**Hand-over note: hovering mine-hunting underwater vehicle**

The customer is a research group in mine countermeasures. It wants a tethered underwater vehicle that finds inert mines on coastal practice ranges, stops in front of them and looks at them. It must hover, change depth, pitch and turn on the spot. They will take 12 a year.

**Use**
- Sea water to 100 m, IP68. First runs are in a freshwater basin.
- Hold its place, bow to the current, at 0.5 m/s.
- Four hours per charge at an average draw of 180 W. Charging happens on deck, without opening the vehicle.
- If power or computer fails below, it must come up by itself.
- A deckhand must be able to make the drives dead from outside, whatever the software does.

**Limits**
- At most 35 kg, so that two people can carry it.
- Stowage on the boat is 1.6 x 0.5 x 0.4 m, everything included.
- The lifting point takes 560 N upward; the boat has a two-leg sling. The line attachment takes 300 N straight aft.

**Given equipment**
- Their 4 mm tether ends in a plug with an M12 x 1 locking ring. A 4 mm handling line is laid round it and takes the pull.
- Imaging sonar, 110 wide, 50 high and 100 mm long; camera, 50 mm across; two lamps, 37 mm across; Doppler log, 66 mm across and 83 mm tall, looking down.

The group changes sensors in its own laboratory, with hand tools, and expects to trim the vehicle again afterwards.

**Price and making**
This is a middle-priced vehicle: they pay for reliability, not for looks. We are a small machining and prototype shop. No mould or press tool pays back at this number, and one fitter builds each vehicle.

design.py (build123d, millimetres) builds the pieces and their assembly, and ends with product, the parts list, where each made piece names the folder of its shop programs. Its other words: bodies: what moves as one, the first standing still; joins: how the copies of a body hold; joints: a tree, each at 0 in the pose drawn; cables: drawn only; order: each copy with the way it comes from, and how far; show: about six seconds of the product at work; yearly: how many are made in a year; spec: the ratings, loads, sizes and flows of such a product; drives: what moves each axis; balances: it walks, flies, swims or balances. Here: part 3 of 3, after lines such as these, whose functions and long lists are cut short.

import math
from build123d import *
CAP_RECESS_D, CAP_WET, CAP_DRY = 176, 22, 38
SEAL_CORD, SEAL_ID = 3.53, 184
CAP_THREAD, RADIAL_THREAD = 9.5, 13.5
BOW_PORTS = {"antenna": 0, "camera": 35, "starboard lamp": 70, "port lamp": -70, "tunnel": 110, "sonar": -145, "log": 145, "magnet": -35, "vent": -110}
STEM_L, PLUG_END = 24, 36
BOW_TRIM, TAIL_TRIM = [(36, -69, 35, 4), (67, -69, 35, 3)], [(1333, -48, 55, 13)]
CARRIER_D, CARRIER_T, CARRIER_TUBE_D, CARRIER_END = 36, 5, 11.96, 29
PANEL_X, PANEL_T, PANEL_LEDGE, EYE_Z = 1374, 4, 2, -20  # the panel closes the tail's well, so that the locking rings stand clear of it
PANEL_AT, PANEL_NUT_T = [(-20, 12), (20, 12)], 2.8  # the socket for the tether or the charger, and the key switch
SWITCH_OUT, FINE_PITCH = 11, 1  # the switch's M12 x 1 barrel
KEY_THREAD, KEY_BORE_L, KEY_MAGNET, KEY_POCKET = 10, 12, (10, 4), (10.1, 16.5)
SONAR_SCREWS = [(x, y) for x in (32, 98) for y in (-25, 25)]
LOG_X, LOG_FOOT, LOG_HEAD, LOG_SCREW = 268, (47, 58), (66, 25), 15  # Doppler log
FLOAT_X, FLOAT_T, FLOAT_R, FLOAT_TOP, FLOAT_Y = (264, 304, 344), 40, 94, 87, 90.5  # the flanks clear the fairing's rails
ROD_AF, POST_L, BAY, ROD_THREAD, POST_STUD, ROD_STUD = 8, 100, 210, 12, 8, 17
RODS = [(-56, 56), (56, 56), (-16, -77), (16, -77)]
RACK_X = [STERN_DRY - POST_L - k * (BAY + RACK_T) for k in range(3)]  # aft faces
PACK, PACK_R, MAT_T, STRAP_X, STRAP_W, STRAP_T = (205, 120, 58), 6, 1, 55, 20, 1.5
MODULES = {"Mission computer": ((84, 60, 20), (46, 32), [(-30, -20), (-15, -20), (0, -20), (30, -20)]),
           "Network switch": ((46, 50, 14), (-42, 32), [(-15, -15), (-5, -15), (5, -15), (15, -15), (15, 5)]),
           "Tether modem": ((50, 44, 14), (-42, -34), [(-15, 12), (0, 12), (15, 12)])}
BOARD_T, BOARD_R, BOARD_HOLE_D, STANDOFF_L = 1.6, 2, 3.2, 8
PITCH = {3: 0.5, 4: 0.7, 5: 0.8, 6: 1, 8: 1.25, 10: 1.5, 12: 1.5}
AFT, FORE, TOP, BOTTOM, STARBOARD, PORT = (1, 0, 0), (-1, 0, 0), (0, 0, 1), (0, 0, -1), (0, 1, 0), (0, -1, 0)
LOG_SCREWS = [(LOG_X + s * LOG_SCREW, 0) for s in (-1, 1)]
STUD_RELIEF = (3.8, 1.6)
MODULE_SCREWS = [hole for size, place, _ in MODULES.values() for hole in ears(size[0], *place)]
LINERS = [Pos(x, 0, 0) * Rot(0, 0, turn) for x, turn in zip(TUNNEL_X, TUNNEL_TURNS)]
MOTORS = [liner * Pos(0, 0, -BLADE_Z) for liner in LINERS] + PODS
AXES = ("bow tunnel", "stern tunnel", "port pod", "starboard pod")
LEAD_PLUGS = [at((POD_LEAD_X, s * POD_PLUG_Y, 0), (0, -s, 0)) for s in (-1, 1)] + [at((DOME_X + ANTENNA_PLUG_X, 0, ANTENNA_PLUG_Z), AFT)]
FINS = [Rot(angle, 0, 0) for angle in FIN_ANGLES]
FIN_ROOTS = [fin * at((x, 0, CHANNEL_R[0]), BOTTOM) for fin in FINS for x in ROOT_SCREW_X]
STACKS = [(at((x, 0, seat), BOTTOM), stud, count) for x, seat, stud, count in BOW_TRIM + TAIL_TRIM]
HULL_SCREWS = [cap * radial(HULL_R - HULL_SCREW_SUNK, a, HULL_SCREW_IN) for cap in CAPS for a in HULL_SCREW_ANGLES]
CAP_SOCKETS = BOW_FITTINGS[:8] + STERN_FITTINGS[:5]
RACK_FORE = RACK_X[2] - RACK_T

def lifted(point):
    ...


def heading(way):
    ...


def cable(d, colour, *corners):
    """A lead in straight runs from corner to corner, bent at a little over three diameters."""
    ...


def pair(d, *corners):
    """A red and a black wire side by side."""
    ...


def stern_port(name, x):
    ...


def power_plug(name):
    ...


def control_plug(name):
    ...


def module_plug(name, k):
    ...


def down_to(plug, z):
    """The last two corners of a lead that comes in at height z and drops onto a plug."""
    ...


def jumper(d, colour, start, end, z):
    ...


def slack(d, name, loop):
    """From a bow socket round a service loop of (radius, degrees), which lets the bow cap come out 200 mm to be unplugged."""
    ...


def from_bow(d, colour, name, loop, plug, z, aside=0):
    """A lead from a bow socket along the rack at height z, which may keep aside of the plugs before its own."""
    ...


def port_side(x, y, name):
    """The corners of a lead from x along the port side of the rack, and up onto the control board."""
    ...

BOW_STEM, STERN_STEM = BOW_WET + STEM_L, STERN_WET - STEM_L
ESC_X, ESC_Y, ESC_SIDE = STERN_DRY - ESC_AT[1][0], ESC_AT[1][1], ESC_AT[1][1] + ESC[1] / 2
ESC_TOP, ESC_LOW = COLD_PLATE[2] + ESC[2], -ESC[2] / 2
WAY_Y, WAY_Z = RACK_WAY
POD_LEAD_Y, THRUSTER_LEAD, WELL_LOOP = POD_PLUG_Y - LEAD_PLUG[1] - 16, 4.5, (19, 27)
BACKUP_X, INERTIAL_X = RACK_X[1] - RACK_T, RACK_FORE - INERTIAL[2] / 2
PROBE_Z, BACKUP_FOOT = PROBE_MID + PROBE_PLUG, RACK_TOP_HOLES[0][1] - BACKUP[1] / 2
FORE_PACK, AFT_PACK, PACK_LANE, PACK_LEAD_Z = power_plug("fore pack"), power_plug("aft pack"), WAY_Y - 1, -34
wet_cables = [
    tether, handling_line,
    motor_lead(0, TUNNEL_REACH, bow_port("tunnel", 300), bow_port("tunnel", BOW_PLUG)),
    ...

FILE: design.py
power_cables = [
    *pair(4, (700, PACK[1] / 2, PACK_LEAD_Z), (700, PACK_LANE, PACK_LEAD_Z), (700, PACK_LANE, WAY_Z + 3), (FORE_PACK[0], PACK_LANE, WAY_Z + 3), (FORE_PACK[0], PACK_LANE, 44), *down_to(FORE_PACK, 44)),
    *pair(4, (AFT_PACK[0], PACK[1] / 2, PACK_LEAD_Z), (AFT_PACK[0], PACK_LANE, PACK_LEAD_Z), (AFT_PACK[0], PACK_LANE, 44), *down_to(AFT_PACK, 44)),
    *[jumper(THRUSTER_LEAD, "red", power_plug(name), (ESC_X - 15, s * ESC_Y, ESC_TOP), 42) for s, name in ((1, "starboard pod"), (-1, "port pod"))],
    *[cable(THRUSTER_LEAD, "red", *reversed(down_to(power_plug(name), 42)), (ESC_X - 15, s * 44, 42), (ESC_X - 15, s * 44, ESC_LOW), (ESC_X - 15, s * ESC_SIDE, ESC_LOW)) for s, name in ((1, "bow tunnel"), (-1, "stern tunnel"))],
    *[cable(THRUSTER_LEAD, "blue", stern_port(name, STERN_STEM), stern_port(name, ESC_X + 2), (ESC_X + 2, s * ESC_SIDE, z)) for name, s, z in (("starboard pod", 1, 9), ("port pod", -1, 9), ("tunnel", -1, ESC_LOW))],
    cable(THRUSTER_LEAD, "blue", *slack(THRUSTER_LEAD, "tunnel", (52, 270)), (RACK_FORE - 15, WAY_Y + 5, WAY_Z - 4), (780, WAY_Y + 5, WAY_Z - 4), (810, 85, WAY_Z - 4),
          (870, 85, WAY_Z - 4), (930, WAY_Y, WAY_Z), (ESC_X + 2, WAY_Y, WAY_Z), (ESC_X + 2, ESC_SIDE, ESC_LOW)),
    cable(4, "red", stern_port("tether", STERN_STEM), stern_port("tether", 1070), (1020, -10, 60), (950, 36, 56), *down_to(power_plug("charge"), 56)),
    cable(3, "orange", stern_port("key", STERN_STEM), stern_port("key", 1045), (1000, 8, 66), *down_to(power_plug("key"), 66)),
    jumper(3, "red", power_plug("computer"), module_plug("Mission computer", 3), 38),
    jumper(3, "red", power_plug("network"), module_plug("Network switch", 4), 60),
    jumper(3, "red", power_plug("network"), module_plug("Tether modem", 2), 53),
    from_bow(3, "red", "sonar", (44, 290), power_plug("sonar"), 41, 7),
    from_bow(3, "red", "camera", (68, 190), power_plug("sonar"), 41, 3.5),
    from_bow(2, "red", "log", (52, 290), power_plug("sonar"), 44, 2),
    from_bow(2, "red", "port lamp", (86, -270), power_plug("lamps"), 44, 7),
    from_bow(2, "red", "starboard lamp", (72, 210), power_plug("lamps"), 46.5, 7),
    from_bow(2, "red", "magnet", (68, 330), power_plug("magnet"), 49, 7),
    *pair(1.5, *slack(3, "antenna", (48, -250)), (RACK_FORE - 15, -30, 54), (600, -30, 54), (680, -34, 57), (770, -34, 57), *down_to(power_plug("beacon"), 48)),
    # a pair to the backup battery's charger, a pair back from its output, and a wire that gives its cells' voltage
    cable(1.5, "white", *reversed(down_to(power_plug("backup"), 57)), (power_plug("backup")[0] - 30, 0, 62), *down_to((BACKUP_X - 12, 0, BACKUP_FOOT), 62)),
    *[wire for y in (-6, 6) for wire in pair(1.5, *reversed(down_to(power_plug("backup"), 62 + y / 3)), (power_plug("backup")[0] - 30, y, 62), *down_to((BACKUP_X - 12, y, BACKUP_FOOT), 62))],
]
signal_cables = [
    jumper(3.5, "grey", power_plug("control"), control_plug("power"), 33),
    *[jumper(2, "white", control_plug("pulses"), (ESC_X + 15, s * ESC_Y, ESC_TOP), 49) for s in (1, -1)],
    *[cable(2, "white", *reversed(down_to(control_plug("pulses"), 51.5)), (ESC_X + 15, s * 38, 51.5), (ESC_X + 15, s * 38, ESC_LOW), (ESC_X + 15, s * ESC_SIDE, ESC_LOW)) for s in (1, -1)],
    jumper(2, "white", control_plug("computer"), module_plug("Mission computer", 2), 36),
    jumper(2, "white", control_plug("inertial"), (INERTIAL_X, 0, BACKUP_FOOT), 45),
    jumper(3, "green", module_plug("Network switch", 3), module_plug("Mission computer", 0), 40),
    jumper(3, "green", module_plug("Network switch", 2), module_plug("Tether modem", 1), 34),
    from_bow(3, "green", "camera", (56, 300), module_plug("Network switch", 0), 34),
    from_bow(3, "green", "sonar", (64, 250), module_plug("Network switch", 1), 38),
    from_bow(2, "white", "log", (88, -250), control_plug("log"), 30),
    from_bow(3, "black", "antenna", (66, 280), module_plug("Mission computer", 1), 56),
    cable(3, "green", stern_port("tether", STERN_STEM), stern_port("tether", 1040), (1000, -22, 56), *down_to(module_plug("Tether modem", 0), 56)),
    cable(3, "white", stern_port("depth", STERN_STEM), stern_port("depth", 1040), *port_side(1010, -WAY_Y - 3, "depth")),
    *pair(1.5, (RACK_X[0] + BOARD_T, 0, PROBE_Z), (RACK_X[0] + 14, 0, PROBE_Z), *port_side(RACK_X[0] + 14, -WAY_Y + 2, "aft leak")),
    *pair(1.5, (RACK_FORE - BOARD_T, 0, PROBE_Z), (RACK_FORE - 14, 0, PROBE_Z), *port_side(RACK_FORE - 14, -WAY_Y, "fore leak")),
]

# ======== Order of assembly ========


def copies(name, first=1, count=1):
    return [f"{name}-{n}" for n in range(first, first + count)]


def put(names, way, travel=30):
    return {"put": names, "from": heading(way), "travel": travel}


def group(name, steps, way, travel):
    """Builds a unit aside, then fits it."""
    return [{"group": name, "steps": steps}, put([f"@{name}"], way, travel)]


def out(place):
    return place.z_axis.direction


PROPELLERS = copies("Tunnel propeller", 1, 2) + ["Port propeller-1", "Starboard propeller-1"]


def thruster_steps(k, duct):
    n, way, aside = k + 1, out(MOTORS[k]), -MOTORS[k].x_axis.direction
    rotor = [{"put": copies("Rotor bell", n)}, put(copies("Motor shaft", n), -way, 60), put(copies("Shaft clip", 2 * k + 2), aside), put(copies("Magnet ring", n), -way, 60)]
    motor = [{"put": copies("Stator carrier", n)}, put(copies("Stator", n), way), put(copies("Bush", 2 * k + 1), -way), put(copies("Bush", 2 * k + 2), way),
             put(copies("Thrust washer", 2 * k + 2), way), *group(f"{AXES[k]} rotor", rotor, way, 60), put(copies("Thrust washer", 2 * k + 1), -way),
             put(copies("Shaft clip", 2 * k + 1), aside)]
    return [{"put": [duct]}, *group(f"{AXES[k]} motor", motor, way, 120), put(copies("Nose cone", n), -way, 60), put(copies("Motor screw", 3 * k + 1, 3), -way, 60),
            put([PROPELLERS[k]], way, 100), put(copies("Propeller screw", 3 * k + 1, 3), way, 60)]


def cap_steps(k, fittings, wet):
    first = len(BOW_PORTS) * k + 1
    return [{"put": copies("End cap", k + 1)}, put(copies("Hull seal", 2 * k + 1), -Vector(wet)), put(copies("Hull seal", 2 * k + 2), -Vector(wet)),
            put(copies("Port seal", first, len(BOW_PORTS)), wet, 50), put(fittings, wet, 70), put(copies("Port nut", first, len(BOW_PORTS)), -Vector(wet), 40),
            put(copies("Anode", k + 3), wet, 50), put(copies("Anode screw", k + 3), wet, 60)]


def bay_steps(k, deck):
    pack = [{"put": copies("Battery tray", k + 1)}, put(copies("Pack mat", k + 1), TOP), put(copies("Battery pack", k + 1), TOP),
            {"put": copies("Battery strap", 2 * k + 1, 2), "in_place": "tied"}]
    return [*group(f"battery {k + 1}", pack, FORE, BAY + 20), *group(f"deck {k + 1}", deck, FORE, BAY + 20), put(copies("Rack frame", k + 2), FORE)]


def frame_steps(k, name, way):
    steps = [{"put": [name]}, put(copies("Frame bracket", 2 * k + 1), TOP), put(copies("Frame bracket", 2 * k + 2), BOTTOM),
             put(copies("Bracket bolt", 2 * k + 1, 2), TOP), put(copies("Bracket nut", 2 * k + 1, 2), BOTTOM)]
    return [*group(f"frame {k + 1}", steps, way, 50), put(copies("Bracket screw", 4 * k + 1, 4), way), put(copies("Anode", k + 1), BOTTOM, 15), put(copies("Anode screw", k + 1), BOTTOM, 20),
            *group(AXES[k], thruster_steps(k, f"Tunnel liner-{k + 1}"), TOP, 100), put(copies("Liner screw", 4 * k + 1, 4), TOP),
            put(copies("Lead grommet", k + 1), LINERS[k].x_axis.direction)]


def holder_steps(k, name, way):
    face = -out(LEAD_PLUGS[k])
    steps = [{"put": [name]}, put(copies("Plug insert", 2 * k + 1, 2), face), put(copies("Lead plug", k + 1), face), put(copies("Plug screw", 2 * k + 1, 2), face)]
    return group(f"plug holder {k + 1}", steps, way, 40)


def fin_steps(k):
    inward, first = out(FIN_ROOTS[3 * k]), 3 * k + 1
    fin = [{"put": copies("Fin", k + 1)}, put(copies("Fin insert", k + 1), AFT), put(copies("Root insert", first, 3), inward)]
    return [*group(f"fin {k + 1}", fin, AFT, 200), put(copies("Root washer", first, 3), inward, 15), put(copies("Root screw", first, 3), inward, 20)]


def trim_steps(k, stud):
    first, count = 1 + sum(stack[2] for stack in STACKS[:k]), STACKS[k][2]
    return [put([name], BOTTOM, 60) for name in (f"Trim insert-{k + 1}", stud, *copies("Trim weight", first, count), f"Trim nut-{k + 1}")]


def pod_steps(k):
    inboard = MOTORS[k + 2].x_axis.direction
    steps = [*thruster_steps(k + 2, f"Nozzle-{k + 1}"), put(copies("Pod insert", 4 * k + 1, 4), inboard), put(copies("Pod saddle", k + 1), inboard), put(copies("Pod screw", 4 * k + 1, 4), inboard),
             put(copies("Pod socket", k + 1), inboard), put(copies("Socket screw", 2 * k + 1, 2), inboard), put(copies("Coding screw", k + 1), inboard)]
    return [*group(AXES[k + 2], steps, -inboard, 60),
            *[{"put": copies("Wing screw", 2 * k + 1 + n), "path": [list(inboard * -26), list(Vector(way) * 200)]} for n, way in enumerate((FORE, AFT))]]


cold_plate_steps = [{"put": ["Cold plate-1"]}, put(copies("Speed controller", 1, 2), TOP), put(copies("Speed controller", 3, 2), BOTTOM),
                    put(copies("Controller bolt", 1, 4), TOP), put(copies("Controller nut", 1, 4), BOTTOM)]
power_deck_steps = [{"put": ["Power deck-1"]}, put(copies("Standoff", 1, 8), TOP), put(["Power board-1"], TOP), put(copies("Board screw", 1, 8), TOP)]
control_deck_steps = [{"put": ["Control deck-1"]}, put(copies("Standoff", 9, 4), TOP), put(["Control board-1"], TOP), put(copies("Board screw", 9, 4), TOP),
                      put([f"{name}-1" for name in MODULES], TOP), put(copies("Module screw", 1, len(MODULE_SCREWS)), TOP)]
aft_frame_steps = [{"put": ["Rack frame-1"]}, put(["Leak probe-1"], AFT), put(copies("Frame screw", 5, 2), AFT)]
rack_steps = [
    *cap_steps(1, copies("Socket", 9, 5) + ["Depth sensor-1", "Relief valve-1"] + copies("Blank plug", 1, 2), AFT),
    *group("cold plate", cold_plate_steps, FORE, 40), put(copies("Cold plate screw", 1, 2), FORE),
    put(copies("Rack post", 1, 4), FORE), *group("aft rack frame", aft_frame_steps, FORE, 30), put(copies("Rack rod", 1, 4), FORE),
    *bay_steps(0, power_deck_steps), put(["Backup battery-1"], FORE), put(copies("Frame screw", 1, 2), FORE, 60), put(copies("Rack rod", 5, 4), FORE),
    *bay_steps(1, control_deck_steps), put(copies("Rack screw", 1, 4), FORE),
    put(["Inertial unit-1", "Leak probe-2"], FORE), put(copies("Frame screw", 3, 2) + copies("Frame screw", 7, 2), FORE, 60)]
antenna_steps = [{"put": ["Antenna dome-1"]}, put(["Antenna-1"], BOTTOM, 40)]
bow_fairing_steps = [{"put": ["Bow fairing-1"]}, put(["Tunnel mouth-1"], TOP), put(["Tunnel mouth-2"], BOTTOM), put(copies("Dome insert", 1, 2), TOP),
                     *group("antenna", antenna_steps, TOP, 50), put(copies("Dome screw", 1, 2), TOP)]
stern_fairing_steps = [{"put": ["Stern fairing-1"]}, put(["Tunnel mouth-3"], TOP), put(["Tunnel mouth-4"], BOTTOM), *[step for k in range(len(FINS)) for step in fin_steps(k)]]
key_steps = [{"put": ["Key plug-1"]}, put(["Key magnet-1"], FORE)]
panel_steps = [{"put": ["Tail panel-1"]}, put(["Eye bolt-1"], AFT), put(["Eye nut-1", "Panel socket-1", "Key switch-1"], FORE), put(copies("Panel nut", 1, 2), AFT, 45)]

order = [
    {"put": ["Pressure tube-1"]},
    *group("rack", rack_steps, AFT, 650), *group("bow cap", cap_steps(0, copies("Socket", 1, 8) + ["Vent plug-1"], FORE), FORE, 70),
    *[put(copies("Hull screw", n + 1), out(place)) for n, place in enumerate(HULL_SCREWS)],
    put(copies("Band liner", 1, 2), BOTTOM, 210), put(["Band-1", "Band-3"], PORT, 110), put(["Band-2", "Band-4"], STARBOARD, 110),
    put(["Handle-1"], TOP), put(["Ear plate-1", "Ear plate-3"], PORT), put(["Ear plate-2", "Ear plate-4"], STARBOARD),
    put(copies("Handle bolt", 1, 2), PORT, 45), put(copies("Band nut", 1, 2), STARBOARD), put(copies("Band bolt", 1, 2), PORT), put(copies("Band nut", 3, 2), STARBOARD),
    *frame_steps(0, "Bow frame-1", FORE), *frame_steps(1, "Stern frame-1", AFT),
    put(["Sonar-1", "Doppler log-1", "Drop sleeve-1"], BOTTOM, 60), put(["Holding magnet-1"], BOTTOM, 100), put(copies("Sonar screw", 1, 4) + copies("Sunk screw", 1, 3), TOP),
    *holder_steps(0, "Pod plug holder-1", BOTTOM), put(copies("Holder screw", 1, 2), BOTTOM), *holder_steps(1, "Pod plug holder-2", TOP), put(copies("Holder screw", 3, 2), TOP),
    put(["Camera cradle-1"], TOP), put(["Camera-1"] + copies("Lamp", 1, 2), TOP, 40), put(["Camera clamp-1"], TOP), put(copies("Cradle screw", 1, 2), TOP, 75),
    *[{"put": copies("Plug", n + 1), "path": [list(out(place) * 30), list(Vector(0, place.position.Y, place.position.Z) * 2)]} for n, place in enumerate(CAP_SOCKETS)],
    *[put(copies("Float", n + 1), TOP, 100) for n in range(len(FLOAT_X))], put(copies("Float washer", 1, 6), TOP), put(copies("Float screw", 1, 6), TOP, 95),
    *holder_steps(2, "Antenna plug holder-1", TOP),
    *group("bow fairing", bow_fairing_steps, FORE, 390), put(copies("Thumb screw", 1) + copies("Thumb screw", 3), PORT), put(copies("Thumb screw", 2) + copies("Thumb screw", 4), STARBOARD),
    *group("stern fairing", stern_fairing_steps, AFT, 200), put(["Transom-1"], AFT), put(copies("Transom screw", 1, 2) + copies("Fin screw", 1, 4) + copies("Transom grommet", 1, 2), AFT),
    put(["Tail cap-1"], AFT, 80), *group("tail panel", panel_steps, AFT, 40), put(copies("Tail screw", 1, 2), AFT, 90),
    put(["Plug-14"], AFT), *group("key", key_steps, AFT, 30), *pod_steps(0), *pod_steps(1),
    *trim_steps(0, "Bow trim stud-1"), *trim_steps(1, "Bow trim stud-2"), *trim_steps(2, "Tail trim stud-1"),
    put(["Drop weight-1"], BOTTOM, 75),
]

# ======== Product ========

YELLOW, BLACK, ANODISED = "#f7b500 paint", "black plastic", "black anodised aluminium"
ALUMINIUM, EXTRUDED, SHEET, STAINLESS, ACETAL = "aluminium 6061-T6", "aluminium 6063-T6", "aluminium 5052-H32", "stainless steel 316", "acetal (POM)"
MADE = {
    "Pressure tube": (ALUMINIUM, YELLOW), "End cap": (ALUMINIUM, ANODISED), "Band": (STAINLESS, "black paint"), "Ear plate": (STAINLESS, "black paint"), "Band liner": ("rubber EPDM", "black rubber"), "Handle": (ALUMINIUM, "black paint"),
    "Bow fairing": ("PA12", YELLOW), "Stern fairing": ("PA12", YELLOW), "Tail cap": ("PA12", YELLOW), "Fin": ("PA12", YELLOW), "Antenna dome": ("PA12", BLACK),
    "Key plug": (ALUMINIUM, "red anodised aluminium"), "Transom": (SHEET, ANODISED), "Tail panel": (SHEET, ANODISED), "Bow frame": (ALUMINIUM, ANODISED), "Stern frame": (ALUMINIUM, ANODISED), "Frame bracket": (EXTRUDED, ANODISED),
    "Camera cradle": (ACETAL, BLACK), "Camera clamp": (ACETAL, BLACK), "Drop weight": ("mild steel S235", "black paint"), "Float": ("foam", "#d9d2b0 foam"),
    "Drop sleeve": ("PA12", BLACK), "Pod plug holder": ("PA12", BLACK), "Antenna plug holder": ("PA12", BLACK), "Trim weight": (STAINLESS, "stainless steel"),
    "Tunnel liner": ("PA12", BLACK), "Tunnel mouth": ("PA12", BLACK), "Nozzle": ("PA12", BLACK), "Pod saddle": (ALUMINIUM, YELLOW),
    "Stator carrier": (ALUMINIUM, ANODISED), "Rotor bell": (ALUMINIUM, ANODISED), "Motor shaft": (STAINLESS, "stainless steel"), "Nose cone": (ACETAL, BLACK),
    "Tunnel propeller": ("PA12", BLACK), "Port propeller": ("PA12", BLACK), "Starboard propeller": ("PA12", BLACK),
    "Cold plate": (EXTRUDED, "aluminium"), "Rack post": (ALUMINIUM, "aluminium"), "Rack rod": (ALUMINIUM, "aluminium"), "Rack frame": (ACETAL, "white plastic"),
    "Battery tray": (SHEET, "aluminium"), "Pack mat": ("rubber EPDM", "black rubber"), "Power deck": (SHEET, "aluminium"), "Control deck": (SHEET, "aluminium"),
    "Power board": ("FR4", "green plastic"), "Control board": ("FR4", "green plastic"), "Leak probe": ("FR4", "green plastic"),
}
# All of A4 stainless steel. Screws that go into metal take a medium thread-locker, which is not among the joins
FASTENERS = {
    "Hull screw": "ISO10642 M5x16", "Port nut": "ISO4035 M10", "Handle bolt": "ISO4762 M6x35", "Band bolt": "ISO4762 M6x25", "Band nut": "ISO7040 M6", "Dome screw": "ISO4762 M3x12", "Fin screw": "ISO4762 M4x12",
    "Transom screw": "ISO4762 M5x16", "Eye nut": "ISO7040 M8", "Tail screw": "ISO4762 M5x80", "Bracket screw": "ISO4762 M5x12", "Bracket bolt": "ISO4762 M5x25", "Bracket nut": "ISO7040 M5",
    "Anode screw": "ISO4762 M4x16", "Sonar screw": "ISO4762 M4x16", "Cradle screw": "ISO4762 M4x70", "Sunk screw": "ISO4762 M5x12", "Float screw": "ISO4762 M4x70", "Liner screw": "ISO4762 M4x12",
    "Root screw": "ISO4762 M4x12", "Pod screw": "ISO4762 M3x16", "Motor screw": "ISO4762 M3x20", "Shaft clip": "DIN6799 5", "Propeller screw": "ISO4762 M3x10", "Cold plate screw": "ISO4762 M5x12",
    "Controller bolt": "ISO4762 M3x14", "Controller nut": "ISO10511 M3", "Rack screw": "ISO4762 M5x16", "Board screw": "ISO4762 M3x6", "Module screw": "ISO4762 M3x6",
    "Frame screw": "ISO4762 M3x8", "Holder screw": "ISO4762 M4x12", "Coding screw": "ISO4762 M3x6", "Socket screw": "ISO4762 M3x8", "Plug screw": "ISO4762 M3x8",
    "Bow trim stud": f"ROD M5x{BOW_TRIM[0][2]}", "Tail trim stud": f"ROD M5x{TAIL_TRIM[0][2]}", "Trim nut": "ISO7040 M5",
}


def thread(male, m, start, end, x=0, y=0, pitch=None):
    return {"male": male, "d": m, "pitch": pitch or PITCH[m], "from": [x, y, start], "to": [x, y, end]}


def bought(name, material, finish, grams, *threads):
    return {"bought": name, "material": material, "finish": finish, "grams": grams} | ({"threads": list(threads)} if threads else {})


STEM, BARREL, PLUG_RING = thread(True, 10, -1, -STEM_L), thread(True, 12, 7, 15, pitch=1), thread(False, 12, 7, 15, pitch=1)
LARGE_WASHER = bought("large washer M4, 4.3 x 12 x 1, stainless A4", STAINLESS, "stainless steel", 0.8)
MOTOR = "frameless brushless outrunner motor 2822, potted for sea water, 200 KV, 25 V 300 W, 0.5 N m"
BOUGHT = {
    "Hull seal": {"bought": f"ORING {SEAL_ID}x{SEAL_CORD}", "material": "rubber NBR"},
    "Port seal": {"bought": "ORING 12x1.5", "material": "rubber NBR"},
    "Dome insert": {"bought": "INSERT M3x6"}, "Pod insert": {"bought": "INSERT M3x6"}, "Fin insert": {"bought": "INSERT M4x8"}, "Root insert": {"bought": "INSERT M4x8"},
    "Trim insert": {"bought": "INSERT M5x8"}, "Plug insert": {"bought": "INSERT M3x6"},
    "Lead grommet": bought("split push-in rubber grommet for a 16 mm hole and a 5 mm cable", "rubber EPDM", "black rubber", 1.7),
    "Transom grommet": bought("split push-in rubber grommet for an 18 mm hole and a 4 mm cable", "rubber EPDM", "black rubber", 2),
    "Panel socket": bought("keyed subsea panel socket M12 on a moulded lead, 20 A", ACETAL, BLACK, 8, thread(True, 12, 0, PANEL_T + 15, pitch=1)),
    "Panel nut": bought("thin panel nut M12x1, hexagon 15, 2.8 thick", "PA6", BLACK, 0.5, thread(False, 12, 0, PANEL_NUT_T, pitch=1)),
    "Pod socket": bought("keyed wet-mate subsea socket, push-on, body 12 x 6, with a flange for two M3, 15 A", "PEEK", BLACK, 4),
    "Lead plug": bought("keyed wet-mate subsea plug, push-on, body 13 x 16, with a flange for two M3, 15 A", "PEEK", BLACK, 5),
    "Socket": bought("keyed subsea bulkhead connector socket M10, hard-anodised, with a header on its dry end, 20 A", ALUMINIUM, ANODISED, 13, STEM, BARREL),
    "Plug": bought("keyed subsea cable plug with locking ring, 20 A", ACETAL, BLACK, 8, PLUG_RING),
    "Key switch": bought("subsea reed switch M12, two poles, normally open, potted on a moulded lead, 30 bar, 100 V 1 A", ACETAL, BLACK, 7, thread(True, 12, 0, PANEL_T + SWITCH_OUT, pitch=FINE_PITCH)),
    "Key magnet": {"bought": f"MAGNET {KEY_MAGNET[0]}x{KEY_MAGNET[1]}"},
    "Vent plug": bought("vacuum test port M10 with check valve and sealing cap", ALUMINIUM, "red paint", 15, STEM),
    "Relief valve": bought("subsea pressure relief valve M10, opens outward at 0.3 bar, with manual bleed", ALUMINIUM, "blue paint", 18, STEM),
    "Depth sensor": bought("pressure sensor M10, 30 bar, I2C, 3.3 V", ALUMINIUM, "red paint", 11, STEM),
    "Blank plug": bought("blanking plug M10", ALUMINIUM, ANODISED, 9, STEM),
    "Thumb screw": bought("knurled thumb screw M5 x 20, with collar, head 16 x 11, stainless A4, with locking patch", STAINLESS, "stainless steel", 14, thread(True, 5, 0, -20)),
    "Wing screw": bought("wing screw M5 x 25, DIN 316, stainless A4, with locking patch", STAINLESS, "stainless steel", 9.3, thread(True, 5, 0, -25)),
    "Eye bolt": bought("eye bolt DIN580 M8, 140 kg, stainless A4", STAINLESS, "stainless steel", 47, thread(True, 8, 0, -13)),
    "Standoff": bought("male-female hexagon standoff M3 x 8 + 4, 5.5 across flats, brass", "brass", "brass", 1.7, thread(True, 3, 0, -4), thread(False, 3, STANDOFF_L, 2)),
    "Float washer": LARGE_WASHER, "Root washer": LARGE_WASHER,
    "Bush": bought("flanged plain bush 6 x 8 x 8, flange 12, under-water grade, water uptake 0.1 %, pv 1.3 MPa m/s dry", "carbon-filled PEEK", BLACK, 0.35),
    "Thrust washer": bought("thrust washer 6.4 x 12 x 1.6, stainless A4, lapped", STAINLESS, "stainless steel", 1),
    "Stator": bought(MOTOR, "electrical steel and copper in epoxy", "copper", 68),
    "Magnet ring": bought(MOTOR, "coated neodymium magnets in a steel ring", "dark grey paint", 38),
    "Anode": bought("zinc anode 22 x 8", "zinc", "zinc", 20),
    "Sonar": bought("multibeam imaging sonar, Ethernet, 12 V 15 W", ALUMINIUM, BLACK, 850, *[thread(False, 4, 0, -8, x, y) for x, y in SONAR_SCREWS]),
    "Camera": bought("subsea network camera with dome port, 12 V 4 W", ALUMINIUM, "dark grey paint", 220),
    "Lamp": bought("subsea LED lamp, 1500 lm, 25 V 15 W", ALUMINIUM, "aluminium", 105),
    "Doppler log": bought("Doppler velocity log and altimeter, four beams, on its foot, serial, 12 V 4 W", ALUMINIUM, BLACK, 300, *[thread(False, 5, 0, -10, x - LOG_X) for x, _ in LOG_SCREWS]),
    "Holding magnet": bought("magnet, permanent holding type 40 x 28 with a release coil, potted, 12 V 4 W, 150 N", "stainless steel 430 pot magnet with a copper coil", "stainless steel", 190, thread(False, 5, 0, -10)),
    "Antenna": bought("GNSS receiver and radio beacon with built-in antennas, potted, with a right-angle wet-mate socket, serial, 12 V 0.5 W", "epoxy", "white plastic", 22),
    "Battery pack": bought("lithium polymer battery pack 7S, 25.9 V 16 Ah, 40 A, with protection board and thermistor", "lithium cells", "blue plastic", 2700),
    "Battery strap": bought("hook-and-loop battery strap 20 x 450", "nylon webbing", "black fabric", 8) | {"flexible": True},
    "Backup battery": bought("lithium backup battery 7.4 V 1.2 Ah, with 12 V charger, 12 V 1 A output, cell voltage output, protection board and thermistor", "lithium cells", "blue plastic", 65),
    "Speed controller": bought("reversible sensorless brushless speed controller with current limit, 12 to 34 V, 30 A", ALUMINIUM, "blue paint", 30),
    "Mission computer": bought("single-board mission computer in a heat sink case, 5 V 10 W", ALUMINIUM, "dark grey paint", 150),
    "Network switch": bought("Ethernet switch, 5 ports, 12 V 1.5 W", "ABS", BLACK, 30),
    "Tether modem": bought("two-wire Ethernet tether modem, 12 V 2.5 W", "ABS", "blue plastic", 35),
    "Inertial unit": bought("inertial sensor unit with compass, serial, 5 V 0.3 W", ALUMINIUM, "red paint", 15),
}

pieces = {name: {"folder": name.lower().replace(" ", "_"), "material": material, "finish": finish} for name, (material, finish) in MADE.items()}
pieces |= {name: {"bought": size, "material": STAINLESS, "finish": "stainless steel"} for name, size in FASTENERS.items()} | BOUGHT
pieces["Rack rod"]["threads"] = [thread(True, 5, -STUD_RELIEF[1], -ROD_STUD), thread(False, 5, BAY, BAY - ROD_THREAD)]
pieces["Rack post"]["threads"] = [thread(True, 5, -STUD_RELIEF[1], -POST_STUD), thread(False, 5, POST_L, POST_L - ROD_THREAD)]
pieces["End cap"]["threads"] = [thread(False, 5, CAP_DRY, CAP_DRY - CAP_THREAD, x, y) for x, y in RODS]
pieces["Key plug"]["threads"] = [thread(False, 12, 0, KEY_THREAD, pitch=FINE_PITCH)]

joins = [
    *[[f"Stator-{n}", f"Stator carrier-{n}", "glue"] for n in range(1, 5)],
    *[[f"Bush-{n + 1}", f"Stator carrier-{n // 2 + 1}", "press"] for n in range(8)],
    *[[f"Magnet ring-{n}", f"Rotor bell-{n}", "glue"] for n in range(1, 5)],
    *[[f"Motor shaft-{n}", f"Rotor bell-{n}", "glue"] for n in range(1, 5)],
    *[[f"Shaft clip-{n + 1}", f"Motor shaft-{n // 2 + 1}", "snap"] for n in range(8)],
    # knurled inserts are set hot
    *[[f"Root insert-{n + 1}", f"Fin-{n // 3 + 1}", "press"] for n in range(12)],
    *[[f"Trim insert-{n}", shell, "press"] for n, shell in enumerate(("Bow fairing-1", "Bow fairing-1", "Tail cap-1"), 1)],
    *[[f"Fin insert-{n}", f"Fin-{n}", "press"] for n in range(1, 5)],
    *[[f"Pod insert-{n + 1}", f"Nozzle-{n // 4 + 1}", "press"] for n in range(8)],
    *[[f"Dome insert-{n}", "Bow fairing-1", "press"] for n in (1, 2)],
    *[[f"Plug insert-{n + 1}", ("Pod plug holder-1", "Pod plug holder-2", "Antenna plug holder-1")[n // 2], "press"] for n in range(6)],
    *[[f"Band-{n + 1}", f"Band liner-{n // 2 + 1}", "clamp"] for n in range(4)],
    *[[f"Band liner-{n}", "Pressure tube-1", "clamp"] for n in (1, 2)],
    *[[f"Battery strap-{n + 1}", f"{held}-{n // 2 + 1}", "tie"] for n in range(4) for held in ("Battery pack", "Battery tray")],  # closed by hook and loop
    *[[f"Pack mat-{n}", f"Battery tray-{n}", "glue"] for n in (1, 2)],
    *[[f"Lead grommet-{n}", f"Tunnel liner-{n}", "snap"] for n in (1, 2)],
    *[[f"Transom grommet-{n}", "Transom-1", "snap"] for n in (1, 2)],
    *[[f"Tunnel mouth-{n + 1}", ("Bow fairing-1", "Stern fairing-1")[n // 2], "glue"] for n in range(4)],
    ["Antenna plug holder-1", "Float-1", "glue"], ["Key magnet-1", "Key plug-1", "glue"],
    ["Antenna-1", "Antenna dome-1", "glue"], ["Drop weight-1", "Holding magnet-1", "magnet"],
]
# Each thrust washer turns with the bell or clip behind it, and runs on the flange of a bush
rotors = {f"{axis} rotor": [f"{name}-{k + 1}" for name in ("Rotor bell", "Magnet ring", "Motor shaft")] + [PROPELLERS[k]]
          + copies("Shaft clip", 2 * k + 1, 2) + copies("Thrust washer", 2 * k + 1, 2) + copies("Propeller screw", 3 * k + 1, 3) for k, axis in enumerate(AXES)}
RPM = (3000, 3000, 3500, 3500)

product = {
    "name": "Hovering mine-hunting underwater vehicle",
    "yearly": 12,
    "pieces": pieces,
    "bodies": {"hull": ["Pressure tube-1"]} | rotors,
    "joins": joins,
    "joints": [{"name": axis, "type": "hinge", "on": "hull", "moves": f"{axis} rotor", "at": lifted((motor * Pos(0, 0, CARRIER_END / 2)).position), "axis": heading(out(motor))} for axis, motor in zip(AXES, MOTORS)],
    "drives": [{"joint": axis, "by": [f"Stator-{k + 1}", f"Magnet ring-{k + 1}"], "rated": 0.5, "peak": 0.7, "speed": 6 * RPM[k]} for k, axis in enumerate(AXES)],
    "balances": True,
    # Rails: 25.9 V from a matched pair of packs that are charged as one (40 A each, fused 30 A each); 12 V 3 A, 5 V 3 A and 12 V 0.6 A from converters on the power board; 3.3 V 0.2 A on the control board; 12 V 1 A from the backup battery.
    # Motors: 11 A peak each. Relay K1 (bow tunnel, starboard pod) or K2 (port pod, stern tunnel) - 15 A fuse - red lead - 30 A speed controller - blue lead - socket - black lead - stator.
    # Each speed controller is set to 11 A from the supply and 15 A in the winding, and to its drive's speed.
    # These leads have PTFE cores of 1 mm2. The speed controllers are precharged from the hotel rail through 47 ohm, before K1 and K2 close.
    # Each speed controller takes its white pulse lead from the control board, and reads speed from the back-EMF; there are no brakes, encoders or fans.
    # Stop: the magnet in the red key plug closes the potted reed switch in the tail (orange lead), whose first pole feeds the coils of K1, K2 and the hotel relay K3 (0.1 A, fused 0.5 A).
    # The switch has no contact in the water. With the key out, the drives are dead whatever the software does.
    # With the key in, K1 and K2 also need the control board's watchdog; a leak, a stop command or a dead board drops these two, and leaves the rest running.
    # Drop weight: a permanent magnet holds it without power. A timer on the power board, fed by the backup battery through the switch's second pole, pulses the release coil
    # on command, on a leak, or after 30 s without a sign of life from the control board. It is armed only below 1 m, so a stop, a reset or a switch-off drops nothing.
    # 12 V: sonar and camera (green leads to the network switch), Doppler log, switch and modem. 25.9 V, switched: both lamps. 5 V: computer and control board.
    # The control board reads the Doppler log, inertial unit, depth sensor, both leak probes and its own hull pressure sensor.
    # It also reads the voltage of the backup battery's cells and the timer's ready signal, and refuses a dive unless both are good.
    # The second pole also feeds the antenna, through a 0.25 A fuse, so nothing drains the backup battery with the key out. The antenna's radios are inside it: its lead carries only power and serial data.
    # Charging: 29.4 V 4 A at the tether's socket (red lead), through a diode that keeps its pins dead, and a 10 A fuse. The charger's voltage holds K1 and K2 open. The relief valve lets gas from the cells out.
    # The backup battery's charger has its own 12 V converter, fed by the charger or the hotel rail: it is full after 4.5 of the packs' 8 hours.
    # The plugs of pods and antenna are screwed to holders, and mate as a pod or the bow fairing is pushed home. The vacuum port is in the bow cap, behind the fairing's four thumb screws.
    # Anodes: each cap and each frame has its own, on bare metal; the tube is bonded to both caps by the hull screws, in bare countersinks and threads.
    # Packs, backup battery and probes have a red and a black wire; every other cable is a sheath of two to ten cores, its return among them.
    "cables": wet_cables + power_cables + signal_cables,
    "order": order,
    "show": [
        {"move": {"bow tunnel": -720, "stern tunnel": -720}, "seconds": 1.5, "steady": True},  # dive
        {"move": {"port pod": -1080, "starboard pod": 1080, "bow tunnel": -1080, "stern tunnel": -1080}, "seconds": 2, "steady": True},  # search ahead
        {"light": True, "seconds": 0.5},
        {"move": {"port pod": -1440, "starboard pod": 720, "bow tunnel": -1260, "stern tunnel": -900}, "seconds": 1.2, "steady": True},  # turn and pitch toward a contact
        {"move": {"bow tunnel": -540, "stern tunnel": -180}, "seconds": 1.3, "steady": True},  # surface
    ],
    "spec": {"grams": 30200, "volts": 25.9, "watts": 180, "ip": 68, "run_hours": 4,
             "loads": [{"on": "Handle-1", "newtons": 560, "way": list(TOP)}, {"on": "Eye bolt-1", "newtons": 300, "way": list(AFT)}]},
}
